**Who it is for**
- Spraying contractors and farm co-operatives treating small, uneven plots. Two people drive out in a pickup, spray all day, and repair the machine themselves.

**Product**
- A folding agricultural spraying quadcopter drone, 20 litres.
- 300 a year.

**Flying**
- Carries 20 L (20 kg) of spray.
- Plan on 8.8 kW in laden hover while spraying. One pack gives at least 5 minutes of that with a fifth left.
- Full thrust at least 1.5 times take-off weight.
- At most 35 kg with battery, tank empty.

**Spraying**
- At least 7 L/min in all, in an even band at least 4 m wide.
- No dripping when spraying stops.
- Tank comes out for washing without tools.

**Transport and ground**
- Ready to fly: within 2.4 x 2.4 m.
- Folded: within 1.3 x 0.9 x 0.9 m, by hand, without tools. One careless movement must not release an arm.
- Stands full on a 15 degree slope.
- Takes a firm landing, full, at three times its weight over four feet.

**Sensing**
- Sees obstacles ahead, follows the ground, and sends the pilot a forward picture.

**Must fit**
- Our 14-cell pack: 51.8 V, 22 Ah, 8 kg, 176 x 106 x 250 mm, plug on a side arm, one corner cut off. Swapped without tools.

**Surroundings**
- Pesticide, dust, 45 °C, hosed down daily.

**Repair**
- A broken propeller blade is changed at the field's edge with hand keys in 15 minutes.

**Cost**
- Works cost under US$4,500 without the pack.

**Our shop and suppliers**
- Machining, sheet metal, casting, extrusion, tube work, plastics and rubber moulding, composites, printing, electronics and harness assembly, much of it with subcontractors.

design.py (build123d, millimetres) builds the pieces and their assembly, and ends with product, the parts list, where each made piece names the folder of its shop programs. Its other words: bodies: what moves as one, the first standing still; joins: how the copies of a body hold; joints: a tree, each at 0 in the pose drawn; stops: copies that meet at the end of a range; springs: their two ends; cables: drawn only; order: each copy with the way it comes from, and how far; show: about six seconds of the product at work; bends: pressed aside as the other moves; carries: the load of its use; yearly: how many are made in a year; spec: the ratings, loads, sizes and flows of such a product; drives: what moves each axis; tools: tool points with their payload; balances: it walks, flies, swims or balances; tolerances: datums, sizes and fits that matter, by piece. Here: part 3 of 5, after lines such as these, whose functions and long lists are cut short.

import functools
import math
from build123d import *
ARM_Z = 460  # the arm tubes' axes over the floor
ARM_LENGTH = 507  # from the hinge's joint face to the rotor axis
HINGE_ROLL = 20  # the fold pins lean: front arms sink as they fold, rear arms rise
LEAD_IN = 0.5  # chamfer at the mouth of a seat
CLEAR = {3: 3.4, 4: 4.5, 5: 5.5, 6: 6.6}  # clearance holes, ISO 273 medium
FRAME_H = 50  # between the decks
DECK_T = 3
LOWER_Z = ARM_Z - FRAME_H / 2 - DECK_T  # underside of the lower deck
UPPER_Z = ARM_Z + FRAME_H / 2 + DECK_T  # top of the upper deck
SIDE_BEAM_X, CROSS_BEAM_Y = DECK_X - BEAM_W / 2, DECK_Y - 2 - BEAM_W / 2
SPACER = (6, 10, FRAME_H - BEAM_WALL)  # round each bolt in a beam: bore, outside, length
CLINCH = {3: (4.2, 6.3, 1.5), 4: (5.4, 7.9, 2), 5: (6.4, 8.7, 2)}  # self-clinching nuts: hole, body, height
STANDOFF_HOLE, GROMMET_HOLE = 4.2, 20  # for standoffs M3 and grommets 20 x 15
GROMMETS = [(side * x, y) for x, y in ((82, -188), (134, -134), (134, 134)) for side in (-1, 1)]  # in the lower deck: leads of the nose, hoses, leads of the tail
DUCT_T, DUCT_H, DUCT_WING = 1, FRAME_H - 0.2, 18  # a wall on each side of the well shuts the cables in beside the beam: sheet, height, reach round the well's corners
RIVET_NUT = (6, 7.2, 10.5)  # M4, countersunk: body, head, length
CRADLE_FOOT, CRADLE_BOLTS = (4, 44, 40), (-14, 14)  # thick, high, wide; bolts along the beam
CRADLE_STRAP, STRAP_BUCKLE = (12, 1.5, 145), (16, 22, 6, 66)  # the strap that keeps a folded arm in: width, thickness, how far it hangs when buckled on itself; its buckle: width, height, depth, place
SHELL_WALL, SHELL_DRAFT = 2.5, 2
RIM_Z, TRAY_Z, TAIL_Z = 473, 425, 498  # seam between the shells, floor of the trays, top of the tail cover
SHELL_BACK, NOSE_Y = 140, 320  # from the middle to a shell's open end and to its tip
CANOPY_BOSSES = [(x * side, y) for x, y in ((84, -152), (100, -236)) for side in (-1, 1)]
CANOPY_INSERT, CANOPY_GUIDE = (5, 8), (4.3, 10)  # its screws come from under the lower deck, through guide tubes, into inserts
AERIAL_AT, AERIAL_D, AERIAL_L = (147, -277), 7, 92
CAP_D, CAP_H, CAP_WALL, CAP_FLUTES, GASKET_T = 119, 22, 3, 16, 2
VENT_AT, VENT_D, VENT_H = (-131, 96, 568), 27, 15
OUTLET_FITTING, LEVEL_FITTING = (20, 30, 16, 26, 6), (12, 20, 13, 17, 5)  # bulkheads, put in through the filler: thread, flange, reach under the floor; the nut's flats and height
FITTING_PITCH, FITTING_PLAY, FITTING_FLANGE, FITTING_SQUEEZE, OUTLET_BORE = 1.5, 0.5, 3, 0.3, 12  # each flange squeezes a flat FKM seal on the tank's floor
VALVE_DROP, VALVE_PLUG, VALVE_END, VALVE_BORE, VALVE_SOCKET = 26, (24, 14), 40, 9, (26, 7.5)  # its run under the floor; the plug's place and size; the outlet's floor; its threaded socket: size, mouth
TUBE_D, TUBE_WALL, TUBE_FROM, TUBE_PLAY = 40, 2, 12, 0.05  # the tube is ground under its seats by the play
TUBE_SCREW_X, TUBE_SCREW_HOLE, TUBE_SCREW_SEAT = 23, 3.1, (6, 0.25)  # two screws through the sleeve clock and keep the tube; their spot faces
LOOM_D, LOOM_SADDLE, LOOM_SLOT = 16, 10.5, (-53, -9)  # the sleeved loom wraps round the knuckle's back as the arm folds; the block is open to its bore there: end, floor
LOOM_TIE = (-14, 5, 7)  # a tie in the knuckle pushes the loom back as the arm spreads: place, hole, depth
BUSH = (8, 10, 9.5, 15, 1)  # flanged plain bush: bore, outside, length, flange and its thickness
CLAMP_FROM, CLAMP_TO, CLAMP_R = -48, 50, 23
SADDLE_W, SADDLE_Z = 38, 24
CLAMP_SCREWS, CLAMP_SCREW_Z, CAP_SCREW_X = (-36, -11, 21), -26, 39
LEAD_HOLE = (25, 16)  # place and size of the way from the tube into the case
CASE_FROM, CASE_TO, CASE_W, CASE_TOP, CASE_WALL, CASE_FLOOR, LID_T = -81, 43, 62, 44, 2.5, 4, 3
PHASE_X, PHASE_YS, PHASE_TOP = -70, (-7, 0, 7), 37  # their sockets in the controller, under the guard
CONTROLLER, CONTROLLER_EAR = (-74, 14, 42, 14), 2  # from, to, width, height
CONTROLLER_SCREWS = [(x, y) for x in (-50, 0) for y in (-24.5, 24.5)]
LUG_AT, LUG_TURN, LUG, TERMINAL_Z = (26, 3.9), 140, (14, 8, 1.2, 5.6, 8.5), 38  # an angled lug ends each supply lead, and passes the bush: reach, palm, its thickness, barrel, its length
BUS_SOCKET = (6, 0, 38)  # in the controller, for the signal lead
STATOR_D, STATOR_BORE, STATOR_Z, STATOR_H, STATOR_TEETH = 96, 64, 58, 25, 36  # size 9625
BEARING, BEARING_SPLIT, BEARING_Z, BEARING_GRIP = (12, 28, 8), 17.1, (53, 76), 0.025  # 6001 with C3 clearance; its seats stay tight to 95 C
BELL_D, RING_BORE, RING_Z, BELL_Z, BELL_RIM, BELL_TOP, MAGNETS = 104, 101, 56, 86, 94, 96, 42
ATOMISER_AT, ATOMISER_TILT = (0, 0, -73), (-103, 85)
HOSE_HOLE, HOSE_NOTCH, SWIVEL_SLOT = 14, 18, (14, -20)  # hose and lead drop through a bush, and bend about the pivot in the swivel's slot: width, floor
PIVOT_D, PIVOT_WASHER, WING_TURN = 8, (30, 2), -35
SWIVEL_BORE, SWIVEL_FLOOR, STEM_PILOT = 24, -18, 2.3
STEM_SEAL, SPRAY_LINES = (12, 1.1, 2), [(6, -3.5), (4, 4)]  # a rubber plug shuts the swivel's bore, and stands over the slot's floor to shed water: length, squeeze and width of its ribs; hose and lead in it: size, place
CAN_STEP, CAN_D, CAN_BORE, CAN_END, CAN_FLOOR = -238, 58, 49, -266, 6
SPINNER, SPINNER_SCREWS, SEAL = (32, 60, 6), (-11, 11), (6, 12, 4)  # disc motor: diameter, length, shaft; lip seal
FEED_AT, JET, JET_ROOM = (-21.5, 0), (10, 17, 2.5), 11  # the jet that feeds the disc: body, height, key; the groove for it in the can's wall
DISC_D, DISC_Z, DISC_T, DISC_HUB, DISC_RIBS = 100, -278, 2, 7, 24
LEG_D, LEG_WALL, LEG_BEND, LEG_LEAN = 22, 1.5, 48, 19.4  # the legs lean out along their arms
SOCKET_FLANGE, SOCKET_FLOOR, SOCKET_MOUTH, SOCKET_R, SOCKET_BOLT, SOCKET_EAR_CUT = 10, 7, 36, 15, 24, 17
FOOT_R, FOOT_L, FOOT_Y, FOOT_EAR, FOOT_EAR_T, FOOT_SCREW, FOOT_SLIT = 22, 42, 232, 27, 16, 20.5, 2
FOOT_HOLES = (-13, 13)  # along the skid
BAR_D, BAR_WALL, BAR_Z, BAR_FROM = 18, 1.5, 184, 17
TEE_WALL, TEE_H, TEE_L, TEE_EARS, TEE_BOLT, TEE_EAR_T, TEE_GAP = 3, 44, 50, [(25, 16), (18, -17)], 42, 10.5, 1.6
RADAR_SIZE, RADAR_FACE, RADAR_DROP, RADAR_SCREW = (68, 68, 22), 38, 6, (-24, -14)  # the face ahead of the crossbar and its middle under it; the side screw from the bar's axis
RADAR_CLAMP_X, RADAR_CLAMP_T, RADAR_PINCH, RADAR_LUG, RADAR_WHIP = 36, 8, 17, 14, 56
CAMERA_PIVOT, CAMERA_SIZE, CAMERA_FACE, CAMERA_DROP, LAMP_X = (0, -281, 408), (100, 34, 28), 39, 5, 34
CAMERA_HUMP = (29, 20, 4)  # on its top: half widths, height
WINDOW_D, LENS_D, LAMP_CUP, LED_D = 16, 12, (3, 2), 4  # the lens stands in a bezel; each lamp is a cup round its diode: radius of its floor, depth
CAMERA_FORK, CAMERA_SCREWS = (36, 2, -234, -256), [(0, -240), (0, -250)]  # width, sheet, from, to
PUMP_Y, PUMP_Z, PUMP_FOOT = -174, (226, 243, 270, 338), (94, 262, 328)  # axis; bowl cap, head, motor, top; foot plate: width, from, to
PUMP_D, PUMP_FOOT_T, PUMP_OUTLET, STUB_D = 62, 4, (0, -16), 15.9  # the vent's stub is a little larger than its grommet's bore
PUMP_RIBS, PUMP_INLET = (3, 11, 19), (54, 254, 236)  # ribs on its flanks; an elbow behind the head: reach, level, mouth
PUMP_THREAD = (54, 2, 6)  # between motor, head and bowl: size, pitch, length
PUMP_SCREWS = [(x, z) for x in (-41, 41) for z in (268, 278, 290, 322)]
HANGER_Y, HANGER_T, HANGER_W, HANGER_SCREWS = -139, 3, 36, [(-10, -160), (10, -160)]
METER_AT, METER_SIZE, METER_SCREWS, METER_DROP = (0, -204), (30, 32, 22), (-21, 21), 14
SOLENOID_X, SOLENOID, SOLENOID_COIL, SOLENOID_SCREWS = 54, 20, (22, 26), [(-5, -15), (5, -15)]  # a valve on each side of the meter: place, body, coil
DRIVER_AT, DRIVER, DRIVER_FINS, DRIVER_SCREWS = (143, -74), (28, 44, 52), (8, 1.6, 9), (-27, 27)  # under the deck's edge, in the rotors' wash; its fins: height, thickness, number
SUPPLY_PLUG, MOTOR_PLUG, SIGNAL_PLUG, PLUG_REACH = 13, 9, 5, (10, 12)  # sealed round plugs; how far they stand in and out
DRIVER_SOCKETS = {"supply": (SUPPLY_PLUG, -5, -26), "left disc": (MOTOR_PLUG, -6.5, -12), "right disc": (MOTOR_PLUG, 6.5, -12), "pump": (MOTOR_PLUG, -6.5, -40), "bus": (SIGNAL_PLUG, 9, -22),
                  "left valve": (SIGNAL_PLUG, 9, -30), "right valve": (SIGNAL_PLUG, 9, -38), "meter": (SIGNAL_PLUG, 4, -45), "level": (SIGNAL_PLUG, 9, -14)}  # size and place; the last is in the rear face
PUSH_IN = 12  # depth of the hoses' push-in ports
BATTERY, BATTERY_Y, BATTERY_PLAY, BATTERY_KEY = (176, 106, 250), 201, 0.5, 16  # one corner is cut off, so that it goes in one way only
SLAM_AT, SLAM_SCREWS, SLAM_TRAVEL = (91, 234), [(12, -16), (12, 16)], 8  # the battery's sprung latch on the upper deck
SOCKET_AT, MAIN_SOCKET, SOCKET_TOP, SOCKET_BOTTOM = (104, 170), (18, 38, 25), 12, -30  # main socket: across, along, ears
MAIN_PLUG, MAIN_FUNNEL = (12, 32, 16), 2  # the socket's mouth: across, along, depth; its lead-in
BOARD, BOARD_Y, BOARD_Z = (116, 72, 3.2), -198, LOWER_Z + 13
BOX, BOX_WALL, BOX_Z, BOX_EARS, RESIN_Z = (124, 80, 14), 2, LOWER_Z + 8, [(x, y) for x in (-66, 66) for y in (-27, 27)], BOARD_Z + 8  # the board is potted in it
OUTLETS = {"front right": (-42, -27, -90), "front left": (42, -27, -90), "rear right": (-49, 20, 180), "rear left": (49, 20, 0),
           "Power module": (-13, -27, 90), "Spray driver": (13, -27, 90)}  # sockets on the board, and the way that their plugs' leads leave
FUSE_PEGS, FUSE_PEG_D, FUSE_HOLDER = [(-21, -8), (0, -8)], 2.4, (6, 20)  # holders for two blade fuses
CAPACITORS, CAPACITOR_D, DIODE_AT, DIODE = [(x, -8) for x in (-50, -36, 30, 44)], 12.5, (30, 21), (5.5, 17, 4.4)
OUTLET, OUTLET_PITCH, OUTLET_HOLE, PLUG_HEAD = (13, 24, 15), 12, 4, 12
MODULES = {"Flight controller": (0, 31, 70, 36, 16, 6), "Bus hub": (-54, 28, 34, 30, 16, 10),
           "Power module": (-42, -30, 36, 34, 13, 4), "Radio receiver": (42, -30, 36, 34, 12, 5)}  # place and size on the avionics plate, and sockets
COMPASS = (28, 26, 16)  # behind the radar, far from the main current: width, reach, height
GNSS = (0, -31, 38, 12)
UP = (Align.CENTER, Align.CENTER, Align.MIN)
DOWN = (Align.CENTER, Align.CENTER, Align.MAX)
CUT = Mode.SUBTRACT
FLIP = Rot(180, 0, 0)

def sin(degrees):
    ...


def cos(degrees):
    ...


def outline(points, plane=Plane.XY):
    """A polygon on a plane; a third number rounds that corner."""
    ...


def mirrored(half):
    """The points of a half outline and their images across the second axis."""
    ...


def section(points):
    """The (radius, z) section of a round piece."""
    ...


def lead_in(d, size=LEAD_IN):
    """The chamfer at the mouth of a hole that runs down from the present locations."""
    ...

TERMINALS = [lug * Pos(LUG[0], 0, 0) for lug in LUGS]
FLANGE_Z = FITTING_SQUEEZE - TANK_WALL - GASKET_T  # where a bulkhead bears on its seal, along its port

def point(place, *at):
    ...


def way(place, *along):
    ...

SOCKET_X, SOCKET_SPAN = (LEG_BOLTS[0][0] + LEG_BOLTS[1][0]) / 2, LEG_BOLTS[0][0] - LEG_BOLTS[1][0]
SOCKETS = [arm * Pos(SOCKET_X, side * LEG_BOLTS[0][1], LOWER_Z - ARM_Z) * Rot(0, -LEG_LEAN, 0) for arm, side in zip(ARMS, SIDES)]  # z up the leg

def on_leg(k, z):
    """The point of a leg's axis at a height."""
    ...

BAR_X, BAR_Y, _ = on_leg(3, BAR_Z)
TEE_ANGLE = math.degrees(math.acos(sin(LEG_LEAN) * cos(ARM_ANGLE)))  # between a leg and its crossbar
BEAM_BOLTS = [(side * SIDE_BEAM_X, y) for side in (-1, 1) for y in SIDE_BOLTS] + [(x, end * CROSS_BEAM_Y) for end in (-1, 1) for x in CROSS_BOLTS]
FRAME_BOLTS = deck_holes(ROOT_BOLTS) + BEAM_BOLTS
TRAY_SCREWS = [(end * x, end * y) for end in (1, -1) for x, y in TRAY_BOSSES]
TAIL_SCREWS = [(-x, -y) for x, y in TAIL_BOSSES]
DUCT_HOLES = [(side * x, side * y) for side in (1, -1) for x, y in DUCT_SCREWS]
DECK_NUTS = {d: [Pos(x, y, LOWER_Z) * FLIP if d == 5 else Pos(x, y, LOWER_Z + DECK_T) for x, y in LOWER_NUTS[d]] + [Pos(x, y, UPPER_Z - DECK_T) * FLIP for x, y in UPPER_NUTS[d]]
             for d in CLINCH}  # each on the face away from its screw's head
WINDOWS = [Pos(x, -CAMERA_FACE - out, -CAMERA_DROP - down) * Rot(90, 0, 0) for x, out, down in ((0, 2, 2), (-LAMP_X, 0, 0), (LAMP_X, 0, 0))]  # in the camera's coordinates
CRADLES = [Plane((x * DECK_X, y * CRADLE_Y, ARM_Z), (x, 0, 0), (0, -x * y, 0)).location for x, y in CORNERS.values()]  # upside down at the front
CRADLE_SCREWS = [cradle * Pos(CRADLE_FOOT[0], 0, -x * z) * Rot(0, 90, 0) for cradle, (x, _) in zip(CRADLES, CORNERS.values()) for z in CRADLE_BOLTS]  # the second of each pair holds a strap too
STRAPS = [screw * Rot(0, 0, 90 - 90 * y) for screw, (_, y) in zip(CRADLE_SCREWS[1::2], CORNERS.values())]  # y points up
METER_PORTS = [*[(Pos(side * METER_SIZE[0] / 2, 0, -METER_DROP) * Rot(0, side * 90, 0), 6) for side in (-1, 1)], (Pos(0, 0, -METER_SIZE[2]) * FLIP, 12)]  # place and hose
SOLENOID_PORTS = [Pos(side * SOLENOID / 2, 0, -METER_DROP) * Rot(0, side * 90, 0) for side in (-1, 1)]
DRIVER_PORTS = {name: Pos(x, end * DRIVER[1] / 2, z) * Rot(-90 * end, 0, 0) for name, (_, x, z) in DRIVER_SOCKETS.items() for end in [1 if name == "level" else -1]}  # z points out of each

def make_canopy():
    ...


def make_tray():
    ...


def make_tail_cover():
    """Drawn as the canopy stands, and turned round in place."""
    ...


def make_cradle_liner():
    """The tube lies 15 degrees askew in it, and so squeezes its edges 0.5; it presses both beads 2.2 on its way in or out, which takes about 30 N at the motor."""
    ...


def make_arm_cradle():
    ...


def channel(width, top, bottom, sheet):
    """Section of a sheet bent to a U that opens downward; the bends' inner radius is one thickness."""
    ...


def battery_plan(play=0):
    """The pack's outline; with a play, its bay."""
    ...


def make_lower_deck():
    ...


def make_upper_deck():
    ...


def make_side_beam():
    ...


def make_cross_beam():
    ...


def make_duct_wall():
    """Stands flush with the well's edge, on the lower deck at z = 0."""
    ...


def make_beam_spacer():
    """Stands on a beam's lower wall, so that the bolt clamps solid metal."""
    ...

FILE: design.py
def camera_cheek():
    """A cheek of the camera's fork, as (y, z). Its upper front corner meets the camera's back, and so stops the tilt."""
    (_, _, rear, front), (_, y, z) = CAMERA_FORK, CAMERA_PIVOT
    return [(rear, LOWER_Z), (rear, z + 6, 5), (front - 6, z - 7, 10), (y - 7, z - 7, 6.9), (y - 8, z + 11), (front, z + 11, 3), (front, LOWER_Z)]

def make_camera_fork():
    wide, t, _, _ = CAMERA_FORK
    with BuildPart() as fork:
        extrude(outline(channel(wide, LOWER_Z, CAMERA_PIVOT[2] - 10, t), Plane.XZ), NOSE_Y)
        extrude(outline(camera_cheek(), Plane.YZ), wide, both=True, mode=Mode.INTERSECT)
        with Locations(CAMERA_PIVOT):
            Cylinder(CLEAR[4] / 2, wide, rotation=(0, 90, 0), mode=CUT)
        with Locations(*[(x, y, LOWER_Z) for x, y in CAMERA_SCREWS]):
            Cylinder(CLEAR[3] / 2, 10, mode=CUT)
    return fork.part


# ================================================================ landing gear
def leg_corners():
    """The left leg frame's centre line: both ends in their sockets, and the corners of the skid."""
    return [Vector(point(SOCKETS[1], 0, 0, -SOCKET_FLOOR)), on_leg(1, FOOT_R), on_leg(3, FOOT_R), Vector(point(SOCKETS[3], 0, 0, -SOCKET_FLOOR))]


@functools.cache
def make_leg_frame():
    corners = leg_corners()
    with BuildPart() as leg:
        with BuildLine() as path:
            FilletPolyline(*corners, radius=LEG_BEND)
        with BuildSketch(Plane(corners[0], z_dir=corners[1] - corners[0])):
            Circle(LEG_D / 2)
            Circle(LEG_D / 2 - LEG_WALL, mode=CUT)
        sweep(path=path.line)
        with Locations(*[SOCKETS[k] * Pos(0, 0, -SOCKET_BOLT) * Rot(90, 0, 0) for k in (1, 3)]):
            Cylinder(CLEAR[4] / 2, 2 * LEG_D, mode=CUT)
    return leg.part


@functools.cache
def make_leg_socket():
    """z runs up the leg."""
    level, ear = Rot(0, LEG_LEAN, 0), SOCKET_SPAN / 2
    on_top = lambda x, z: point(level, x, 0, z)[::2]
    neck = lambda x: (x, -(SOCKET_FLANGE + x * sin(LEG_LEAN)) / cos(LEG_LEAN), 5.5)
    with BuildPart() as socket:
        extrude(outline([on_top(-ear - 7, 0), on_top(ear + 7, 0), on_top(ear + 7, -SOCKET_FLANGE), neck(SOCKET_R), (SOCKET_R, -SOCKET_MOUTH), (-SOCKET_R, -SOCKET_MOUTH), neck(-SOCKET_R), on_top(-ear - 7, -SOCKET_FLANGE)], Plane.XZ), SOCKET_R - 1, both=True)
        for x in (-1, 1):  # the ears taper
            for y in (-1, 1):
                extrude(outline([(x * (ear - 7), y * SOCKET_R), (x * (ear + 8), y * 6), (x * (ear + 8), y * SOCKET_R)], Plane(level)), SOCKET_EAR_CUT, dir=way(level, 0, 0, -1), mode=CUT)
        with Locations((0, 0, -SOCKET_FLOOR)):
            Cylinder(LEG_D / 2 + 0.1, SOCKET_MOUTH, align=DOWN, mode=CUT)
        with Locations(FLIP * Pos(0, 0, SOCKET_MOUTH)):
            lead_in(LEG_D + 0.2)
        with Locations((0, 0, -SOCKET_BOLT)):
            Cylinder(CLEAR[4] / 2, 2 * SOCKET_R, rotation=(90, 0, 0), mode=CUT)
        with Locations(level * Pos(-ear, 0), level * Pos(ear, 0)):
            Cylinder(2.5, SOCKET_FLANGE + 4, align=DOWN, mode=CUT)
    return socket.part


def half_round(d, start, end, draft):
    """The upper half of a cylinder along x, whose ends lean in by a draft."""
    with BuildPart() as half:
        with BuildSketch():
            with Locations(((start + end) / 2, 0)):
                Rectangle(end - start, 2 * d)
        extrude(amount=d, taper=draft)
        Cylinder(d / 2, 4 * TEE_L, rotation=(0, 90, 0), mode=Mode.INTERSECT)
    return half.part


@functools.cache
def make_tee_half_a():
    """x runs along the crossbar. The halves stand a little apart, so that the screws draw them onto both tubes."""
    leg = Rot(0, 0, TEE_ANGLE)
    with BuildPart() as bed:  # for the crossbar
        add(half_round(BAR_D, 0, TEE_L + 5, 1))
        with BuildSketch():
            Rectangle(2 * TEE_H, LEG_D + 4.4, rotation=TEE_ANGLE)
        extrude(amount=BAR_D, taper=-1, mode=CUT)
    with BuildPart() as tee:
        add(leg * half_round(LEG_D + 2 * TEE_WALL, -TEE_H / 2, TEE_H / 2, 1))
        add(half_round(BAR_D + 2 * TEE_WALL, 0, TEE_L, 1))
        for x, y in TEE_EARS:
            with BuildSketch():
                with Locations((x, y)):
                    Circle(4.2)
                add(outline([(x + 4.2, y), (x + 4.2, y / 2), (x - 12, y / 2), (x - 10, y + math.copysign(4.2, y)), (x, y + math.copysign(4.2, y))]))
            extrude(amount=TEE_EAR_T / 2, taper=2)
        with Locations((TEE_BOLT, 0)):
            Cone(4.2, 3.8, BAR_D / 2 + TEE_WALL + 0.5, align=UP)
        add(leg * half_round(LEG_D, -TEE_H, TEE_H, 1), mode=CUT)
        add(bed.part, mode=CUT)
        split(bisect_by=Plane.XY.offset(TEE_GAP / 2))
        with Locations(*TEE_EARS, (TEE_BOLT, 0)):
            Cylinder(CLEAR[3] / 2, 40, mode=CUT)
    return tee.part


@functools.cache
def make_tee_half_b():
    return mirror(make_tee_half_a(), Plane.XY)


def make_crossbar():
    half = BAR_X - BAR_FROM
    with BuildPart() as bar:
        Cylinder(BAR_D / 2, 2 * half, rotation=(0, 90, 0))
        Cylinder(BAR_D / 2 - BAR_WALL, 2 * half, rotation=(0, 90, 0), mode=CUT)
        with Locations((TEE_BOLT - BAR_X, 0), (BAR_X - TEE_BOLT, 0)):
            Cylinder(CLEAR[3] / 2, BAR_D, mode=CUT)
    return bar.part


@functools.cache
def make_foot():
    """Wraps the skid, which runs along z; y is up."""
    with BuildPart() as foot:
        with BuildSketch() as shape:
            Circle(FOOT_R)
            with Locations((0, FOOT_EAR - 12)):
                Rectangle(60, 30, align=(Align.CENTER, Align.MIN), mode=CUT)
            with Locations((0, FOOT_EAR - 10)):
                RectangleRounded(FOOT_EAR_T, 20, 3)
            fillet(shape.vertices().filter_by(lambda v: abs(v.Y - FOOT_EAR + 12) < 0.01 and abs(v.X) > 10), 6)
        extrude(amount=FOOT_L / 2, both=True)
        chamfer(foot.faces().filter_by(Plane.XY).edges(), 1.5)
        Cylinder(LEG_D / 2, FOOT_L, mode=CUT)
        Box(FOOT_SLIT, 2 * FOOT_EAR, FOOT_L, align=(Align.CENTER, Align.MIN, Align.CENTER), mode=CUT)
        with Locations(*[(0, FOOT_SCREW, z) for z in FOOT_HOLES]):
            Cylinder(CLEAR[3] / 2, 30, rotation=(0, 90, 0), mode=CUT)
    return foot.part


def make_radar_clamp():
    """Drawn flat, round the crossbar: x to the rear, y up."""
    r = BAR_D / 2 + 4
    with BuildPart() as clamp:
        with BuildSketch() as shape:
            Circle(r)
            with Locations(Pos(RADAR_SCREW[0] / 2, RADAR_SCREW[1] / 2) * Rot(0, 0, math.degrees(math.atan2(*RADAR_SCREW[::-1])))):
                SlotCenterToCenter(math.hypot(*RADAR_SCREW), 13)
            Rectangle(RADAR_PINCH + 4, RADAR_LUG, align=(Align.MIN, Align.CENTER))
            fillet(shape.vertices().filter_by(lambda v: abs(math.hypot(v.X, v.Y) - r) < 0.01), 3.2)
            Circle(BAR_D / 2, mode=CUT)
            Rectangle(30, 2.2, align=(Align.MIN, Align.CENTER), mode=CUT)
            with Locations(RADAR_SCREW):
                Circle(CLEAR[4] / 2, mode=CUT)
        extrude(amount=RADAR_CLAMP_T / 2, both=True)
        with Locations(Pos(RADAR_PINCH, 0) * Rot(-90, 0, 0)):
            Cylinder(CLEAR[3] / 2, 10, align=UP, mode=CUT)
            Cylinder(1.5, 10, align=DOWN, mode=CUT)
    return clamp.part


# ================================================================ bought: fasteners and bearings
KEYS = {3: (2.5, 2), 4: (3, 2.5), 5: (4, 3), 6: (5, 4), 8: (6, 5)}  # hexagon keys of cap screws and of button and countersunk heads
CAP_HEADS = {3: 5.5, 4: 7, 5: 8.5, 8: 13}  # ISO 4762
BUTTON_HEADS = {3: 5.7, 4: 7.6, 5: 9.5, 6: 10.5}  # ISO 7380
NUTS = {3: (5.5, 2.4, 4), 4: (7, 3.2, 5), 5: (8, 4.7, 6.2), 6: (10, 3, 3)}  # across flats, hexagon's height, height in all; ISO 10511, and ISO 4035 for M6


def socket_screw(profile, key, depth):
    """A screw from its section, which starts at the middle of its top, with a hexagon socket there."""
    with BuildPart() as screw:
        revolve(section(profile), Axis.Z)
        with BuildSketch(Plane.XY.offset(profile[0][1])):
            RegularPolygon(key / 2, 6, major_radius=False)
        extrude(amount=-depth, mode=CUT)
    return screw.part


def shank(d, length):
    return [(d / 2, 0.12 * d - length), (0.38 * d, -length), (0, -length)]


@functools.cache
def make_cap_screw(d, length):
    r = CAP_HEADS[d] / 2
    return socket_screw([(0, d), (0.9 * r, d), (r, 0.9 * d), (r, 0), (d / 2, 0), *shank(d, length)], KEYS[d][0], 0.55 * d)


@functools.cache
def make_button_screw(d, length):
    r = BUTTON_HEADS[d] / 2
    return socket_screw([(0, 0.55 * d), (0.4 * d, 0.55 * d), (0.9 * r, 0.22 * d), (r, 0.08 * d), (r, 0), (d / 2, 0), *shank(d, length)], KEYS[d][1], 0.35 * d)


@functools.cache
def make_countersunk_screw(d, length):
    return socket_screw([(0, 0), (1.12 * d, 0), (d / 2, -0.62 * d), *shank(d, length)], KEYS[d][1], 0.44 * d)


@functools.cache
def make_set_screw(d, length):
    return socket_screw([(0, 0), (d / 2, 0), *shank(d, length)], d / 2, 0.7 * d)


@functools.cache
def make_tapping_screw(d, length):
    with BuildPart() as screw:
        revolve(section([(0, 0.83 * d), (0.64 * d, 0.83 * d), (0.95 * d, 0.48 * d), (0.95 * d, 0), (d / 2, 0), (d / 2, 0.8 * d - length), (0.1 * d, -length), (0, -length)]), Axis.Z)
        with Locations((0, 0, 0.83 * d)), PolarLocations(0, 2, 0, 180):
            Box(d, 0.8, 0.9 * d, mode=CUT)
    return screw.part


@functools.cache
def make_thumb_screw():
    """DIN 464 M4 x 10."""
    with BuildPart() as screw:
        revolve(section([(0, 9.5), (7.6, 9.5), (8, 9.1), (8, 6.4), (7.6, 6), (4, 6), (4, 0), (2, 0), *shank(4, 10)]), Axis.Z)
    return screw.part


@functools.cache
def make_nut(d):
    flats, hexagon, high = NUTS[d]
    with BuildPart() as nut:
        with BuildSketch():
            RegularPolygon(flats / 2, 6, major_radius=False)
        extrude(amount=hexagon)
        Cylinder(0.46 * flats, high, align=UP)
        Cylinder(d / 2, high, align=UP, mode=CUT)
    return nut.part


@functools.cache
def make_wing_screw():
    """DIN 316 M8 x 20."""
    with BuildPart() as screw:
        revolve(section([(0, 10), (6.25, 10), (8, 0), (PIVOT_D / 2, 0), *shank(PIVOT_D, 20)]), Axis.Z)
        extrude(outline(mirrored([(7, 3.7), (21.5, 17, 3), (13.6, 21.5, 3), (5.5, 9.5)]), Plane.XZ), 1.8, both=True)
    return screw.part


@functools.cache
def make_ring(bore, outside, high):
    """A washer or a standoff."""
    with BuildPart() as ring:
        Cylinder(outside / 2, high, align=UP)
        Cylinder(bore / 2, high, align=UP, mode=CUT)
    return ring.part


def make_insert():
    """A heat-set insert M4, under the face at z = 0."""
    with BuildPart() as insert:
        Cylinder(CANOPY_INSERT[0] / 2, CANOPY_INSERT[1], align=DOWN)
        Cylinder(2, CANOPY_INSERT[1], align=DOWN, mode=CUT)
    return insert.part


@functools.cache
def make_bearing_ring(outer):
    """One ring of a ball bearing; the balls are a bead in the outer ring that runs in the inner ring's groove"""
    bore, outside, wide = BEARING
    r, bead = BEARING_SPLIT / 2 + 0.05 * outer, 1.5 - 0.05 * outer
    wall = outside / 2 if outer else bore / 2
    with BuildPart() as ring:
        revolve(section([(wall, 0), (r, 0), (r, wide / 2 - bead), (r - 0.6, wide / 2 - bead), (r - 0.6, wide / 2 + bead), (r, wide / 2 + bead), (r, wide), (wall, wide)]), Axis.Z)
    return ring.part


@functools.cache
def make_o_ring(bore, cord):
    with BuildPart() as ring:
        Torus((bore + cord) / 2, cord / 2)
    return ring.part


@functools.cache
def make_clinch_nut(d):
    hole, body, high = CLINCH[d]
    with BuildPart() as nut:
        revolve(section([(d / 2, high), (body / 2, high), (body / 2, 0), (hole / 2, 0), (hole / 2, -0.9), (d / 2, -0.9)]), Axis.Z)
    return nut.part


@functools.cache
def make_rivet_nut():
    body, head, length = RIVET_NUT  # drawn before its neck is folded
    with BuildPart() as nut:
        revolve(section([(2.1, 0), (head / 2, 0), (body / 2, (body - head) / 2), (body / 2, -length), (2, -length), (2, -4), (2.1, -4)]), Axis.Z)
    return nut.part


@functools.cache
def make_dowel(d, length):
    with BuildPart() as pin:
        Cylinder(d / 2, length, align=UP)
        chamfer(pin.edges().filter_by(GeomType.CIRCLE), d / 10)
    return pin.part


@functools.cache
def make_e_clip(groove, outside, thick):
    """DIN 6799; its gap is at +x."""
    with BuildPart() as clip:
        with BuildSketch():
            Circle(outside / 2)
            Circle(groove / 2, mode=CUT)
            Rectangle(outside, 0.88 * groove, align=(Align.MIN, Align.CENTER), mode=CUT)
        extrude(amount=thick)
    return clip.part


@functools.cache
def make_circlip():
    """DIN 471 12 x 1, as it sits in its groove."""
    with BuildPart() as clip:
        with BuildSketch():
            with Locations((0, 0.4)):
                Circle(7.2)
            with Locations((0, -6)):
                Rectangle(10, 5)
            Circle(8.5, mode=Mode.INTERSECT)
            Circle(5.75, mode=CUT)
            Rectangle(3.3, 10, align=(Align.CENTER, Align.MAX), mode=CUT)
        extrude(amount=1)
    return clip.part


@functools.cache
def make_bush():
    bore, outside, length, flange, t = BUSH
    with BuildPart() as bush:
        revolve(section([(bore / 2, t), (flange / 2, t), (flange / 2, 0), (outside / 2, 0), (outside / 2, t + 0.8 - length), (outside / 2 - 0.45, t - length), (bore / 2, t - length)]), Axis.Z)
    return bush.part


@functools.cache
def make_grommet():
    """A top-hat grommet for a 20 mm hole in a 3 mm wall, whose outer face is at z = 0."""
    r = GROMMET_HOLE / 2
    with BuildPart() as grommet:
        revolve(section([(7.5, 2), (12.5, 2, 0.8), (12.5, 0), (r, 0), (r, -3), (r + 1.2, -3), (r + 1.2, -3.5), (r - 0.5, -6), (7.5, -6)]), Axis.Z)
    return grommet.part


@functools.cache
def make_cable_bush(hole, head):
    """Lines a hole from its head, which lies on z = 0, to inside the arm tube; the fingers that snap out are left off"""
    r, length = hole / 2, head - TUBE_D / 2 + 5
    with BuildPart() as bush:
        revolve(section([(r - 0.8, 1.2, 0.6), (r + 1.4, 1.2), (r + 1.4, 0), (r, 0), (r, -length), (r - 0.8, -length, 0.6)]), Axis.Z)
    return bush.part


@functools.cache
def make_loom_tie():
    """Its head stands on z = 0, over a stem whose fins bend back as it is pushed into a hole."""
    _, hole, depth = LOOM_TIE
    with BuildPart() as tie:
        with BuildSketch(Plane.YZ):
            with Locations((0, LOOM_D / 2 + 3)):
                Circle(LOOM_D / 2 + 1.2)
                Circle(LOOM_D / 2, mode=CUT)
        extrude(amount=2.3, both=True)
        Box(8, 9, 2.6, align=UP)
        Cylinder(hole / 2 - 1, depth, align=DOWN)
        with Locations(*[(0, 0, -z) for z in range(2, depth, 2)]):
            Cylinder(hole / 2 + 0.2, 0.6, align=DOWN)
    return tie.part


@functools.cache
def make_cradle_strap():
    """Hangs from its eyelet, buckled on itself; the cradle's foot is at z = 0."""
    (wide, t, fall), (across, high, deep, drop) = CRADLE_STRAP, STRAP_BUCKLE
    with BuildPart() as strap:
        extrude(outline([(7, 0), (-fall, 0), (-fall, 3 * t), (-9, 3 * t), (-9, t), (7, t)], Plane.YZ), wide / 2, both=True)
        extrude(outline([(t - fall, t), (-11, t), (-11, 2 * t), (t - fall, 2 * t)], Plane.YZ), wide, both=True, mode=CUT)
        with Locations((0, -drop, 0)):
            Box(across, high, deep, align=UP)
        Cylinder(CLEAR[4] / 2, 4 * t, mode=CUT)
    return strap.part


# ================================================================ bought: arms and motors
@functools.cache
def make_arm_tube():
    """Lies along x, with the rotor's axis at the origin."""
    with BuildPart() as tube:
        with BuildSketch(Plane.YZ.offset(TUBE_FROM - ARM_LENGTH)):
            Circle((TUBE_D - TUBE_PLAY) / 2)
            Circle(TUBE_D / 2 - TUBE_WALL, mode=CUT)
        extrude(amount=ARM_LENGTH + CLAMP_TO - TUBE_FROM)
        chamfer(tube.edges().filter_by(GeomType.CIRCLE), LEAD_IN)
        with Locations(*[Pos(TUBE_SCREW_X - ARM_LENGTH, 0) * Rot(roll, 0, 0) for roll in (-HINGE_ROLL, HINGE_ROLL)]):  # a pair of holes for each hand of hinge
            Cylinder(TUBE_SCREW_HOLE / 2, TUBE_D, mode=CUT)
        with Locations((LEAD_HOLE[0], 0)):
            Cylinder(LEAD_HOLE[1] / 2, TUBE_D, align=UP, mode=CUT)
        with Locations((ATOMISER_AT[0], 0)):
            Cylinder(HOSE_HOLE / 2, TUBE_D, align=DOWN, mode=CUT)
        with Locations((CAP_SCREW_X, 0)):
            Cylinder(CLEAR[3] / 2, TUBE_D, rotation=(90, 0, 0), mode=CUT)
    return tube.part


@functools.cache
def make_controller():
    """A heat spreader under the board, screwed to the case over thermal paste; with transistors, capacitors, phase sockets and two terminals, whose cheeks keep the lugs from turning."""
    (start, end, wide, high), floor, palm = CONTROLLER, SADDLE_Z + CASE_FLOOR, LUG[1]
    with BuildPart() as unit:
        with BuildSketch(Plane.XY.offset(floor)):
            with Locations(*[(x, 0) for x, _ in CONTROLLER_SCREWS[::2]]):
                SlotCenterToCenter(2 * CONTROLLER_SCREWS[1][1], 7, rotation=90)
            with Locations(*CONTROLLER_SCREWS):
                Circle(CLEAR[3] / 2, mode=CUT)
        extrude(amount=CONTROLLER_EAR)
        with Locations(((start + end) / 2, 0, floor)):
            Box(end - start, wide, 5, align=UP)
            with Locations((-10, 0, 5)), GridLocations(12, 13, 2, 3):
                Box(10, 10, 2.3, align=UP)
            with Locations((23, -14, high - 5), (23, 14, high - 5)):
                Cylinder(5, 26, rotation=(0, 90, 0))
        with Locations(*[(PHASE_X, y, PHASE_TOP) for y in PHASE_YS]):
            Cylinder(3, PHASE_TOP - floor, align=DOWN)
            Cylinder(2, 7, align=DOWN, mode=CUT)
        with Locations(Pos(BUS_SOCKET) * Rot(0, 90, 0)):
            Box(10, 10, 8, align=DOWN)
            Cylinder(SIGNAL_PLUG / 2, 4, align=DOWN, mode=CUT)
        with Locations(*TERMINALS):
            Box(palm + 1, palm + 3, TERMINAL_Z - floor, align=DOWN)
            Box(palm + 1, palm + 3, LUG[2], align=UP)
            Box(palm + 1, palm + 0.2, LUG[2], align=UP, mode=CUT)
            Cylinder(2, 8, align=DOWN, mode=CUT)
    return unit.part


@functools.cache
def make_cable_lug():
    """Its palm lies on z = 0 and points along x; its lead is crimped in the barrel, under a sleeve."""
    reach, palm, thick, barrel, length = LUG
    with BuildPart() as lug:
        with BuildSketch():
            with Locations((reach / 2, 0)):
                SlotCenterToCenter(reach, barrel)
            with Locations((reach, 0)):
                RectangleRounded(palm + 1, palm, 2)
                Circle(CLEAR[4] / 2, mode=CUT)
        extrude(amount=thick)
        Cylinder(barrel / 2, length, align=DOWN)
        Cylinder(barrel / 2 - 1, length, align=DOWN, mode=CUT)
    return lug.part


@functools.cache
def make_stator():
    with BuildPart() as core:
        with BuildSketch(Plane.XY.offset(STATOR_Z)):
            Circle(STATOR_BORE / 2 + 4)
            with PolarLocations(STATOR_BORE / 2, STATOR_TEETH):
                Rectangle(20, 3.6, align=(Align.MIN, Align.CENTER))
            Circle(STATOR_D / 2, mode=Mode.INTERSECT)
            Circle(STATOR_BORE / 2, mode=CUT)
        extrude(amount=STATOR_H)
    return core.part


@functools.cache
def make_winding():
    near, far, low, high = STATOR_BORE / 2 + 4.5, STATOR_D / 2 - 2, STATOR_Z - 2.5, STATOR_Z + STATOR_H + 2.5
    with BuildPart() as winding:
        revolve(section([(near, low, 2), (far, low, 2), (far, high, 2), (near, high, 2)]), Axis.Z)
        add(make_stator(), mode=CUT)
    return winding.part


@functools.cache
def make_magnet_ring():
    with BuildPart() as ring:
        with BuildSketch(Plane.XY.offset(STATOR_Z)):
            with PolarLocations(STATOR_D / 2 + 0.5, MAGNETS):
                Rectangle(2.5, 6, align=(Align.MIN, Align.CENTER))
        extrude(amount=STATOR_H)
        revolve(section([(RING_BORE / 2, RING_Z), (BELL_D / 2 - 0.8, RING_Z), (BELL_D / 2, RING_Z + 0.8), (BELL_D / 2, BELL_Z), (RING_BORE / 2, BELL_Z)]), Axis.Z)
    return ring.part


@functools.cache
def make_disc_motor():
    (d, length, shaft), floor = SPINNER, CAN_END + CAN_FLOOR
    with BuildPart() as motor:
        with Locations((0, 0, floor)):
            Cylinder(d / 2, length, align=UP)
            Cylinder(8, length - 6, align=UP, mode=CUT)
            Cylinder(8, 6, align=UP)
            Cylinder(shaft / 2 + 0.03, length - 2, align=UP, mode=CUT)
            with Locations(*[(0, y) for y in SPINNER_SCREWS]):
                Cylinder(1.5, 5, align=UP, mode=CUT)
    return motor.part


@functools.cache
def make_disc_rotor():
    """The motor's rotor and shaft; the end is M5 with a flat."""
    r, floor, top, shoulder = SPINNER[2] / 2, CAN_END + CAN_FLOOR, CAN_END + CAN_FLOOR + SPINNER[1], DISC_Z + DISC_HUB
    with BuildPart() as rotor:
        revolve(section([(0, top - 3), (r, top - 3), (r, top - 6.5), (7.5, top - 6.5), (7.5, floor + 6.5), (r, floor + 6.5), (r, shoulder), (2.5, shoulder), *shank(5, 7.5 - DISC_Z)]), Axis.Z)
        with Locations((2, 0, shoulder)):
            Box(1, 6, 20, align=(Align.MIN, Align.CENTER, Align.MAX), mode=CUT)
    return rotor.part


@functools.cache
def make_jet():
    """A round push-in fitting M5 for 6 mm hose; a key tightens it down its own bore, and it has no nut."""
    body, high, key = JET
    with BuildPart() as jet:
        revolve(section([(0, 4), (3.05, 4), (3.05, high), (body / 2 - 0.4, high), (body / 2 - 0.4, high - 1), (4, high - 1), (4, high - 2), (body / 2, high - 2), (body / 2, 0), (2.5, 0), *shank(5, 4.5)]), Axis.Z)
        with BuildSketch():
            RegularPolygon(key / 2, 6, major_radius=False)
        extrude(amount=high, both=True, mode=CUT)
    return jet.part


@functools.cache
def make_stem_seal():
    """Hangs from z = 0, with two ribs in the bore, and grips hose and lead."""
    (high, squeeze, wide), r = STEM_SEAL, SWIVEL_BORE / 2
    ribs = [corner for z in (-5, -9.5) for corner in ((r - 0.7, z + wide / 2 + 0.5), (r + squeeze, z + 0.3), (r + squeeze, z - 0.3), (r - 0.7, z - wide / 2 - 0.5))]
    with BuildPart() as seal:
        revolve(section([(0, 0), (r - 0.7, 0), *ribs, (r - 0.7, -high), (0, -high)]), Axis.Z)
        for size, y in SPRAY_LINES:
            with Locations((0, y)):
                Cylinder(size / 2 - 0.15, high, align=DOWN, mode=CUT)
    return seal.part


# ================================================================ bought: spraying
def make_pump_motor():
    """Stands on the pump's axis, with its foot against the hanger."""
    (_, _, low, top), (wide, foot_low, foot_high), back = PUMP_Z, PUMP_FOOT, HANGER_Y - HANGER_T - PUMP_Y
    r = PUMP_D / 2
    with BuildPart() as motor:
        with BuildSketch(Plane.XY.offset(low)):
            Circle(r)
            Rectangle(PUMP_D + 4, back, align=(Align.CENTER, Align.MIN))
            with PolarLocations(r - 0.5, 2, 205, 130, endpoint=True):
                Circle(4)
        extrude(amount=top - low)
        with Locations(*[(0, y, foot_low + 8) for y in PUMP_RIBS]):
            Box(PUMP_D + 10, 3, foot_high - foot_low - 12, align=UP)
        with Locations((0, 2 - r, top)):  # the controller's box, with its plug
            Box(44, 8, 18, align=DOWN)
        with BuildSketch(Plane.XZ.offset(r)):
            with Locations((0, top - 7)):
                SlotOverall(30, 12)
        extrude(amount=5)
        with BuildSketch(Plane.XZ.offset(-back)):
            with Locations((0, (foot_low + foot_high) / 2)):
                RectangleRounded(wide, foot_high - foot_low, 3)
            with Locations(*PUMP_SCREWS):
                Circle(CLEAR[3] / 2, mode=CUT)
        extrude(amount=PUMP_FOOT_T)
        with Locations((*PUMP_OUTLET, top)):  # a push-in port for 12 mm hose
            Cylinder(9, PUSH_IN, align=UP)
            Cylinder(6.1, PUSH_IN, align=UP, mode=CUT)
            Cylinder(3.5, 2 * (top - low), mode=CUT)
        with Locations((0, 0, low)):
            Cylinder(4.03, 30, align=UP, mode=CUT)
            Cylinder(PUMP_THREAD[0] / 2, PUMP_THREAD[2] + 1, align=UP, mode=CUT)
            Cylinder(r - 0.5, 10, align=DOWN, mode=CUT)
    return motor.part


def make_pump_head():
    (_, low, top, _), r, (neck, _, reach), (inlet, level, mouth) = PUMP_Z, PUMP_D / 2 - 1, PUMP_THREAD, PUMP_INLET
    with BuildPart() as head:
        with Locations((0, 0, low)):
            Cylinder(r, top - low, align=UP)
        with Locations((0, 0, low - reach)):
            Cylinder(neck / 2, top - low + 2 * reach, align=UP)
        with Locations((0, 0, low)):
            Cylinder(r + 1, 2.5, align=UP)
        with Locations(Pos(0, -r - 2, top - 8) * Rot(90, 0, 0)):
            Cylinder(7, r, align=DOWN)
            Cylinder(4.5, 1, align=DOWN, mode=CUT)
        with Locations(Pos(0, 0, level) * Rot(-90, 0, 0)):  # the inlet ends in a push-in port for 12 mm hose
            Cylinder(7.5, inlet, align=UP)
        with Locations((0, inlet, mouth)):
            Cylinder(9, level + 9 - mouth, align=UP)
            Cylinder(6.1, PUSH_IN, align=UP, mode=CUT)
            Cylinder(VALVE_BORE / 2, level + 5 - mouth, align=UP, mode=CUT)
        with Locations(Pos(0, 0, level) * Rot(-90, 0, 0)):
            Cylinder(VALVE_BORE / 2 - 0.2, inlet, align=UP, mode=CUT)
        with Locations((0, 0, low - reach)):
            Cylinder(neck / 2 - 3, top - low + 2 * reach, align=UP, mode=CUT)
    return head.part


def make_pump_bowl():
    """The knurled cap over the strainer."""
    low, top, r = *PUMP_Z[:2], PUMP_D / 2 + 1
    with BuildPart() as bowl:
        revolve(section([(0, low), (r - 0.8, low, 2), (r - 0.8, top), (PUMP_THREAD[0] / 2, top), (PUMP_THREAD[0] / 2, low + 3), (0, low + 3)]), Axis.Z)
        with Locations((0, 0, low + 2)), PolarLocations(r - 1, 32):
            Box(2, 3, top - low - 2, align=UP)
    return bowl.part


def make_pump_impeller():
    top = PUMP_Z[2]
    with BuildPart() as impeller:
        with Locations((0, 0, top - 8)):
            Cylinder(4, 37, align=UP)
            Cylinder(PUMP_D / 2 - 9, 2, align=UP)
            with PolarLocations(13, 6):
                Box(16, 2, 7, align=UP)
    return impeller.part


def make_flow_meter():
    """Hangs from z = 0; a push-in port for 12 mm hose points down, and one for 6 mm to each side."""
    with BuildPart() as meter:
        Box(*METER_SIZE, align=DOWN)
        Box(12, 2 * METER_SCREWS[1] + 8, 3, align=DOWN)
        with Locations((0, 0, -METER_DROP)):
            Cylinder(2, METER_SIZE[0], rotation=(0, 90, 0), mode=CUT)
            Cylinder(3.5, 20, align=DOWN, mode=CUT)
        for place, hose in METER_PORTS:
            with Locations(place):
                Cylinder(hose / 2 + 3, PUSH_IN, align=UP)
                Cylinder(hose / 2 + 0.1, PUSH_IN, align=UP, mode=CUT)
        with Locations(*[(0, y) for y in METER_SCREWS]):
            Cylinder(CLEAR[3] / 2, 3, align=DOWN, mode=CUT)
    return meter.part


@functools.cache
def make_spray_valve():
    """Hangs from z = 0, with a push-in port for 6 mm hose on each side. Its plunger stays undrawn, as when it is open."""
    (coil, length), ear = SOLENOID_COIL, SOLENOID_SCREWS[0][1] - 5
    with BuildPart() as valve:
        Box(SOLENOID, SOLENOID, METER_SIZE[2], align=DOWN)
        Box(SOLENOID, -ear, 3, align=(Align.CENTER, Align.MAX, Align.MAX))
        with Locations(Pos(0, SOLENOID / 2, -METER_DROP) * Rot(-90, 0, 0)):
            Cylinder(coil / 2, length, align=UP)
        with Locations(*SOLENOID_PORTS):
            Cylinder(6, PUSH_IN, align=UP)
            Cylinder(3.1, PUSH_IN, align=UP, mode=CUT)
            Cylinder(2, SOLENOID, align=DOWN, mode=CUT)
        with Locations(*SOLENOID_SCREWS):
            Cylinder(CLEAR[3] / 2, 3, align=DOWN, mode=CUT)
    return valve.part


def bulkhead(fitting):
    """Section of a fitting's stem and flange, from the stem's end inward; z points out of the tank."""
    d, flange, reach, *_ = fitting
    return [(d / 2 - LEAD_IN, reach), (d / 2, reach - LEAD_IN), (d / 2, FLANGE_Z), (flange / 2, FLANGE_Z), (flange / 2, FLANGE_Z - FITTING_FLANGE, 1)]


def make_tank_outlet():
    """A key in its hexagon bore holds it while its nut is tightened."""
    steps = bulkhead(OUTLET_FITTING)
    with BuildPart() as outlet:
        revolve(section([(0, steps[0][1]), *steps, (0, steps[-1][1])]), Axis.Z)
        with BuildSketch():
            RegularPolygon(OUTLET_BORE / 2, 6)
        extrude(amount=2 * OUTLET_FITTING[2], both=True, mode=CUT)
    return outlet.part


def make_fitting_nut(fitting):
    d, _, _, flats, high = fitting
    with BuildPart() as nut:
        with BuildSketch():
            RegularPolygon(flats / 2, 6, major_radius=False, rotation=30)
            Circle(d / 2, mode=CUT)
        extrude(amount=high)
    return nut.part


def make_tank_valve():
    """An angled shut-off valve, screwed onto the tank's outlet over a flat seal. Its run lies along -y and ends in a push-in port for 12 mm hose."""
    (place, plug), (socket, mouth), seat = VALVE_PLUG, VALVE_SOCKET, VALVE_DROP - OUTLET_FITTING[2] - GASKET_T + FITTING_SQUEEZE
    with BuildPart() as valve:
        revolve(section([(0, -9), (10.5, -9, 2), (10.5, seat - 4), (socket / 2, seat - 2), (socket / 2, VALVE_DROP - mouth), (0, VALVE_DROP - mouth)]), Axis.Z)
        Cylinder(8.5, VALVE_END + PUSH_IN, rotation=(90, 0, 0), align=UP)
        with Locations((0, -place)):
            Box(20, 20, 19)
            with Locations((-8, 0)):
                Cylinder(plug / 2 + 0.02, 20, rotation=(0, 90, 0), align=UP, mode=CUT)
        Cylinder(VALVE_BORE / 2, VALVE_END, rotation=(90, 0, 0), align=UP, mode=CUT)
        with Locations((0, 0, -5)):
            Cylinder(OUTLET_BORE / 2, VALVE_DROP, align=UP, mode=CUT)
        with Locations((0, 0, seat)):
            Cylinder(OUTLET_FITTING[0] / 2, VALVE_DROP, align=UP, mode=CUT)
        with Locations((0, -VALVE_END)):
            Cylinder(6.1, PUSH_IN, rotation=(90, 0, 0), align=UP, mode=CUT)
    return valve.part


def make_valve_plug():
    """With its lever, which lies along the run when it is open."""
    place, d = VALVE_PLUG
    with BuildPart() as plug:
        with Locations((-7.9, -place)):
            Cylinder(d / 2, 20, rotation=(0, 90, 0), align=UP)
        with BuildSketch(Plane.YZ.offset(12)):
            with Locations((-place - 14, 0)):
                SlotCenterToCenter(28, d + 1)
        extrude(amount=4)
        Cylinder(VALVE_BORE / 2, VALVE_END, rotation=(90, 0, 0), align=UP, mode=CUT)
    return plug.part


def make_level_switch():
    """Its plug's socket is in the end of its stem, between two flats for a spanner."""
    steps, (d, _, reach, *_) = bulkhead(LEVEL_FITTING), LEVEL_FITTING
    with BuildPart() as switch:
        revolve(section([(0, reach - 4), (2.5, reach - 4), (2.5, reach), *steps, (5, steps[-1][1]), (5, -20), (0, -25)]), Axis.Z)
        with Locations((0, -d / 2, reach), (0, d / 2, reach)):
            Box(d, 2, 5, align=DOWN, mode=CUT)
    return switch.part


def make_vent():
    with BuildPart() as vent:
        revolve(section([(0, VENT_H), (VENT_D / 2 - 1, VENT_H, 3), (VENT_D / 2, 2), (STUB_D / 2, 2), (STUB_D / 2, -8), (5, -8), (5, VENT_H - 3), (0, VENT_H - 3)]), Axis.Z)
    return vent.part


# ================================================================ bought: sensors and electrics
def make_camera():
    """Its pivot is at the origin; it looks toward -y."""
    (wide, high, deep), lug = CAMERA_SIZE, CAMERA_FORK[0] / 2 - CAMERA_FORK[1]
    (foot, crest, rise), top = CAMERA_HUMP, high / 2 - CAMERA_DROP
    with BuildPart() as camera:
        with BuildSketch(Plane.XZ.offset(CAMERA_FACE)):
            with Locations((0, -CAMERA_DROP)):
                SlotOverall(wide, high)
        extrude(amount=-deep)
        fillet(camera.faces().sort_by(Axis.Y)[0].edges(), 2)
        extrude(outline(mirrored([(foot, top - 0.5), (crest, top + rise, 3)]), Plane.XZ.offset(CAMERA_FACE - 3)), 10 - deep)
        with BuildSketch(Plane.YZ):
            with Locations((-8, 0)):
                SlotCenterToCenter(16, 13)
        extrude(amount=lug, both=True)
        Cylinder(2, 2 * lug, rotation=(0, 90, 0), mode=CUT)
        with Locations(Pos(0, -CAMERA_FACE, -CAMERA_DROP - 2) * Rot(90, 0, 0)):
            Cylinder(9.5, 2, align=UP)
        with Locations(*WINDOWS):
            Cylinder(WINDOW_D / 2, 3, align=DOWN, mode=CUT)
    return camera.part


def make_camera_lens():
    with BuildPart() as lens:
        Cylinder(WINDOW_D / 2, 3, align=DOWN)
        Cylinder(WINDOW_D / 2, 1.5, align=DOWN, mode=CUT)
        Cylinder(LENS_D / 2, 1.5, align=DOWN)
        chamfer(lens.edges().sort_by(Axis.Z)[-1], 0.8)
    return lens.part

@functools.cache
def make_lamp_lens():
    floor, depth = LAMP_CUP
    with BuildPart() as lens:
        Cylinder(WINDOW_D / 2, 3, align=DOWN)
        Cone(floor, WINDOW_D / 2 - 0.8, depth, align=DOWN, mode=CUT)
        with Locations((0, 0, -depth)):
            Cone(LED_D / 2, LED_D / 4, depth - 0.5, align=UP)
    return lens.part


@functools.cache
def make_radar():
    """About the crossbar's axis; it faces -y."""
    (wide, high, deep), (sy, sz) = RADAR_SIZE, RADAR_SCREW
    bottom = -RADAR_DROP - high / 2
    with BuildPart() as radar:
        with BuildSketch(Plane.XZ.offset(RADAR_FACE)):
            with Locations((0, -RADAR_DROP)):
                RectangleRounded(wide, high, 6)
            add(outline([(-20, bottom + 0.1), (0, bottom - 4.5, 12), (20, bottom + 0.1)]))
        extrude(amount=-8)
        extrude(outline(mirrored([(RADAR_CLAMP_X, bottom - 1, 3), (RADAR_CLAMP_X, 4), (wide / 2, 8), (wide / 2, high / 2 - RADAR_DROP - 4, 5)]), Plane.XZ.offset(RADAR_FACE - 8)), 8 - deep)
        with Locations((0, sy, bottom)):  # the lead's gland and tail
            Cone(9, 13, 4, align=DOWN)
            Cone(3.4, 4.6, 18, align=DOWN)
            Cylinder(1.1, 18 + RADAR_WHIP, align=DOWN)
        with Locations((13, sy, 0)):
            Box(13, 10, high / 2 + 3, align=UP)
        with Locations(*[Pos(side * RADAR_CLAMP_X, sy, sz) * Rot(0, side * 90, 0) for side in (-1, 1)]):
            Cylinder(2, 10, align=DOWN, mode=CUT)
    return radar.part


def make_compass():
    """Strapped to the crossbar, whose axis is x."""
    wide, reach, high = COMPASS
    with BuildPart() as compass:
        Box(wide, reach, high, align=(Align.CENTER, Align.MIN, Align.CENTER))
        fillet(compass.edges().group_by(Axis.Y)[-1], 2)
        Cylinder(BAR_D / 2 + 1.5, wide - 8, rotation=(0, 90, 0))
        Cylinder(BAR_D / 2, wide, rotation=(0, 90, 0), mode=CUT)
    return compass.part


@functools.cache
def make_aerial():
    with BuildPart() as aerial:
        revolve(section([(0, 8), (3, 8), (3, 0), (5, 0), (5, -10), (AERIAL_D / 2, -14), (AERIAL_D / 2, -AERIAL_L, 2), (0, -AERIAL_L)]), Axis.Z)
    return aerial.part


def make_battery():
    """Its top is at z = 0; the plug on its side arm drops into the main socket, and the arm stays 2 clear of it."""
    (wide, _, high), (px, py), (across, along, deep), arm = BATTERY, (SOCKET_AT[0], SOCKET_AT[1] - BATTERY_Y), MAIN_PLUG, SOCKET_TOP + 2
    with BuildPart() as battery:
        extrude(battery_plan(), -high)
        chamfer(battery.faces().sort_by(Axis.Z)[0].edges(), 3)
        extrude(outline([(-58, 0), (-50, 34, 8), (50, 34, 8), (58, 0), (46, 0), (41, 24, 4), (-41, 24, 4), (-46, 0)], Plane.XZ), 10, both=True)
        extrude(outline([(60, 0), (64, arm + 12, 3), (px + across / 2 + 2, arm + 12, 3), (px + across / 2 + 2, arm), (wide / 2 - 2, arm), (wide / 2 - 2, 0)], Plane.XZ.offset(-py)), along / 2, both=True)
        with Locations((px, py, arm)):  # both poles are drawn as one plug
            plug = Box(across - 0.2, along - 0.2, deep, align=DOWN, mode=Mode.PRIVATE)
        add(plug.chamfer(1, None, plug.faces().sort_by(Axis.Z)[0].edges()))
    return battery.part


def make_main_socket():
    """Its mouth is a funnel; the contacts float 1 mm each way in the flange, and are drawn as one piece with it"""
    (across, along, ear), (wide, long, deep) = MAIN_SOCKET, MAIN_PLUG
    with BuildPart() as socket:
        with BuildSketch(Plane.XY.offset(SOCKET_BOTTOM)):
            RectangleRounded(across, along, 3)
        extrude(amount=SOCKET_TOP - SOCKET_BOTTOM)
        with BuildSketch():
            SlotCenterToCenter(2 * ear, 10, rotation=90)
            with Locations((0, -ear), (0, ear)):
                Circle(CLEAR[3] / 2, mode=CUT)
        extrude(amount=3)
        with Locations((0, 0, SOCKET_TOP)):
            Box(wide, long, deep, align=DOWN, mode=CUT)
        chamfer(socket.faces().sort_by(Axis.Z)[-1].inner_wires()[0].edges(), MAIN_FUNNEL)
    return socket.part


def make_slam_case():
    """The battery's latch; its mouth is at x = 0, and its spring stays undrawn."""
    x, ear = SLAM_SCREWS[1]
    with BuildPart() as case:
        with BuildSketch():
            with Locations((x, 0)):
                RectangleRounded(2 * x, 2 * ear + 10, 3)
            with Locations(*SLAM_SCREWS):
                Circle(CLEAR[4] / 2, mode=CUT)
        extrude(amount=2)
        with Locations((x, 0)):
            Box(2 * x, 20, 9, align=UP)
        Box(2 * (14 + SLAM_TRAVEL), 14.2, 6.6, align=UP, mode=CUT)
        with Locations((8 + SLAM_TRAVEL / 2, 0)):
            Box(6 + SLAM_TRAVEL, 8.2, 9, align=UP, mode=CUT)
    return case.part


def make_slam_bolt():
    """The pack pushes it aside on its way down; a thumb draws it back."""
    with BuildPart() as bolt:
        extrude(outline([(-10, 0.5), (13, 0.5), (13, 6.5), (-4, 6.5), (-10, 1.5)], Plane.XZ), 7, both=True)
        with Locations((8, 0, 1)):
            Box(6, 8, 16, align=UP)
    return bolt.part


def box_room(top):
    """The inside of the potting box up to a height, without the posts that the board lies on."""
    (wide, deep, _), floor = BOX, BOX_Z + BOX_WALL
    with BuildPart() as room:
        with BuildSketch(Plane.XY.offset(floor)):
            RectangleRounded(wide - 2 * BOX_WALL, deep - 2 * BOX_WALL, 3)
        extrude(amount=top - floor)
        with Locations((0, 0, floor)), GridLocations(wide - 12, deep - 12, 2, 2):
            Cylinder(2, BOARD_Z - floor, align=UP, mode=CUT)
    return room.part


def make_potting_box():
    wide, deep, high = BOX
    with BuildPart() as case:
        with BuildSketch(Plane.XY.offset(BOX_Z)):
            with Locations(*[(0, y) for _, y in BOX_EARS[:2]]):
                SlotCenterToCenter(2 * BOX_EARS[-1][0], 9)
            with Locations(*BOX_EARS):
                Circle(CLEAR[3] / 2, mode=CUT)
        extrude(amount=BOX_WALL)
        with BuildSketch(Plane.XY.offset(BOX_Z)):
            RectangleRounded(wide, deep, 5)
        extrude(amount=high)
        add(box_room(BOX_Z + high), mode=CUT)
    return case.part


def make_potting():
    """Covers both faces of the board, its joints and the sockets' feet."""
    with BuildPart() as resin:
        add(box_room(RESIN_Z))
        with BuildSketch(Plane.XY.offset(BOARD_Z)):
            RectangleRounded(*BOARD[:2], 3)
        extrude(amount=BOARD[2], mode=CUT)
        with BuildSketch(Plane.XY.offset(BOARD_Z + BOARD[2])):
            with Locations(*[Pos(x, y) * Rot(0, 0, turn) for x, y, turn in OUTLETS.values()]):
                RectangleRounded(*OUTLET[:2], 2)
        extrude(amount=OUTLET[2], mode=CUT)
        with Locations((0, 0, BOARD_Z - 1.5)):  # the parts, with their pins
            with Locations(*CAPACITORS):
                Cylinder(CAPACITOR_D / 2, BOX[2], align=UP, mode=CUT)
            with Locations(*FUSE_PEGS):
                Box(*FUSE_HOLDER, BOX[2], align=UP, mode=CUT)
            with Locations(DIODE_AT):
                Box(*DIODE[:2], 1.5 + BOARD[2] + DIODE[2], align=UP, mode=CUT)
    return resin.part


def plug_key(z, seal=0):
    """The section by which a power plug enters its socket; one end is pointed, and the plug's seal is tight."""
    x, y = OUTLET[0] / 2 - 2 + seal, OUTLET[1] / 2 - 2 + seal
    return outline(mirrored([(x, -y), (x, y - 3), (x - 3, y)]), Plane.XY.offset(z))


@functools.cache
def make_power_socket():
    """Stands on the board; its pins are left off"""
    with BuildPart() as socket:
        with BuildSketch():
            RectangleRounded(*OUTLET[:2], 2)
        extrude(amount=OUTLET[2])
        extrude(plug_key(OUTLET[2]), -9, mode=CUT)
        chamfer(socket.faces().sort_by(Axis.Z)[-1].inner_wires()[0].edges(), 0.8)
    return socket.part


@functools.cache
def make_power_plug():
    """As it sits in its socket; its leads leave along x."""
    with BuildPart() as plug:
        with BuildSketch(Plane.XY.offset(OUTLET[2])):
            RectangleRounded(*OUTLET[:2], 3)
        extrude(amount=PLUG_HEAD)
        chamfer(plug.faces().sort_by(Axis.Z)[-1].edges(), 1)
        extrude(plug_key(OUTLET[2], 0.03), -8)
    return plug.part


def module_socket(name, n):
    """The n-th socket of a module, in the side toward the plate's slot; z points out of it."""
    _, y, wide, deep, high, sockets = MODULES[name]
    row, side = min(sockets, int(wide // 6.5)), math.copysign(1, y)
    return Pos((n % row - (row - 1) / 2) * 6.5, -side * deep / 2, 5.5 + n // row * 6) * Rot(90 * side, 0, 0)


def make_module(name):
    """A sealed module with round sockets."""
    _, _, wide, deep, high, sockets = MODULES[name]
    with BuildPart() as module:
        with BuildSketch():
            RectangleRounded(wide, deep, 1.2)
        extrude(amount=high)
        chamfer(module.faces().sort_by(Axis.Z)[-1].edges(), 1)
        with Locations(*[module_socket(name, n) for n in range(sockets)]):
            Cylinder(2.5, 4, align=DOWN, mode=CUT)
    return module.part


def round_key(d):
    """The section by which a round plug enters its socket; a flat lets it in one way only."""
    with BuildSketch() as key:
        Circle(d / 2)
        with Locations((0, 0.9 * d)):
            Rectangle(d, d, mode=CUT)
    return key.sketch


def make_spray_driver():
    """A finned case that hangs from z = 0, with its top on the deck."""
    (wide, long, high), (fin, thick, fins) = DRIVER, DRIVER_FINS
    with BuildPart() as driver:
        with BuildSketch():
            Rectangle(wide, long)
            with Locations(((wide + fin) / 2, 0)), GridLocations(0, (long - thick) / (fins - 1), 1, fins):
                Rectangle(fin, thick)
        extrude(amount=-high)
        with BuildSketch():
            SlotCenterToCenter(2 * DRIVER_SCREWS[1], 9, rotation=90)
            with Locations(*[(0, y) for y in DRIVER_SCREWS]):
                Circle(CLEAR[3] / 2, mode=CUT)
        extrude(amount=-3)
        for name, (d, *_) in DRIVER_SOCKETS.items():
            extrude(DRIVER_PORTS[name] * round_key(d), -PLUG_REACH[0] if d > SIGNAL_PLUG else -4, mode=CUT)
    return driver.part


@functools.cache
def make_round_plug(d):
    """As it sits in its socket, with its seal tight."""
    with BuildPart() as plug:
        Cylinder(d / 2 + 1, PLUG_REACH[1], align=UP)
        chamfer(plug.edges().sort_by(Axis.Z)[-1], 1)
        extrude(round_key(d + 0.06), 1 - PLUG_REACH[0])
    return plug.part


def make_satellite_receiver():
    _, _, d, high = GNSS
    with BuildPart() as receiver:
        revolve(section([(0, 0), (d / 2, 0), (d / 2, high, 5), (0, high)]), Axis.Z)
    return receiver.part


if __name__ == "__main__":
    assembly = Compound(children=[
        # centre frame
        Pos(0, 0, LOWER_Z) * make_lower_deck(),  # Lower deck-1
        Pos(0, 0, UPPER_Z - DECK_T) * make_upper_deck(),  # Upper deck-1
        *[Rot(0, 0, turn) * Pos(SIDE_BEAM_X, 0, ARM_Z) * make_side_beam() for turn in (180, 0)],  # Side beam
        *[Pos(0, end * CROSS_BEAM_Y, ARM_Z) * Rot(0, 0, 90) * make_cross_beam() for end in (-1, 1)],  # Cross beam
        *[Pos(x, y, ARM_Z + FRAME_H / 2 - SPACER[2]) * make_beam_spacer() for x, y in BEAM_BOLTS],  # Beam spacer
        *[place * make_clinch_nut(5) for place in DECK_NUTS[5]],  # Clinch nut M5
        *[place * make_clinch_nut(4) for place in DECK_NUTS[4]],  # Clinch nut M4
        *[place * make_clinch_nut(3) for place in DECK_NUTS[3]],  # Clinch nut M3
        *[Pos(x, y, UPPER_Z) * make_button_screw(5, 60) for x, y in FRAME_BOLTS],  # Frame bolt
        *[Pos(x, y, LOWER_Z + DECK_T) * make_grommet() for x, y in GROMMETS],  # Deck grommet
        *[Pos(0, 0, LOWER_Z + DECK_T) * Rot(0, 0, turn) * make_duct_wall() for turn in (0, 180)],  # Duct wall
        *[Pos(x, y, LOWER_Z + DECK_T + DUCT_T) * make_clinch_nut(3) for x, y in DUCT_HOLES],  # Duct nut
        *[Pos(x, y, LOWER_Z) * FLIP * make_button_screw(3, 6) for x, y in DUCT_HOLES],  # Duct screw
        *[cradle * make_arm_cradle() for cradle in CRADLES],  # Arm cradle
        *[cradle * make_cradle_liner() for cradle in CRADLES],  # Cradle liner
        *[place * make_cradle_strap() for place in STRAPS],  # Cradle strap
        *[place * Pos(0, 0, n % 2 * CRADLE_STRAP[1]) * make_cap_screw(4, 16) for n, place in enumerate(CRADLE_SCREWS)],  # Cradle screw
        *[place * Pos(0, 0, -CRADLE_FOOT[0]) * make_rivet_nut() for place in CRADLE_SCREWS],  # Rivet nut
        # shells
        Location() * make_canopy(),  # Canopy-1
        *[Pos(x, y, UPPER_Z) * FLIP * make_insert() for x, y in CANOPY_BOSSES],  # Canopy insert
        *[Pos(x, y, LOWER_Z + DECK_T) * make_ring(*CANOPY_GUIDE, FRAME_H) for x, y in CANOPY_BOSSES],  # Screw guide
        *[Pos(x, y, LOWER_Z) * FLIP * make_cap_screw(4, 65) for x, y in CANOPY_BOSSES],  # Canopy screw
        *[Rot(0, 0, turn) * make_tray() for turn in (0, 180)],  # Tray
        *[Pos(x, y, TRAY_Z) * FLIP * make_button_screw(4, 12) for x, y in TRAY_SCREWS],  # Tray screw
        Rot(0, 0, 180) * make_tail_cover(),  # Tail cover-1
        *[Pos(x, y, UPPER_Z + SHELL_WALL) * make_button_screw(4, 8) for x, y in TAIL_SCREWS],  # Tail screw
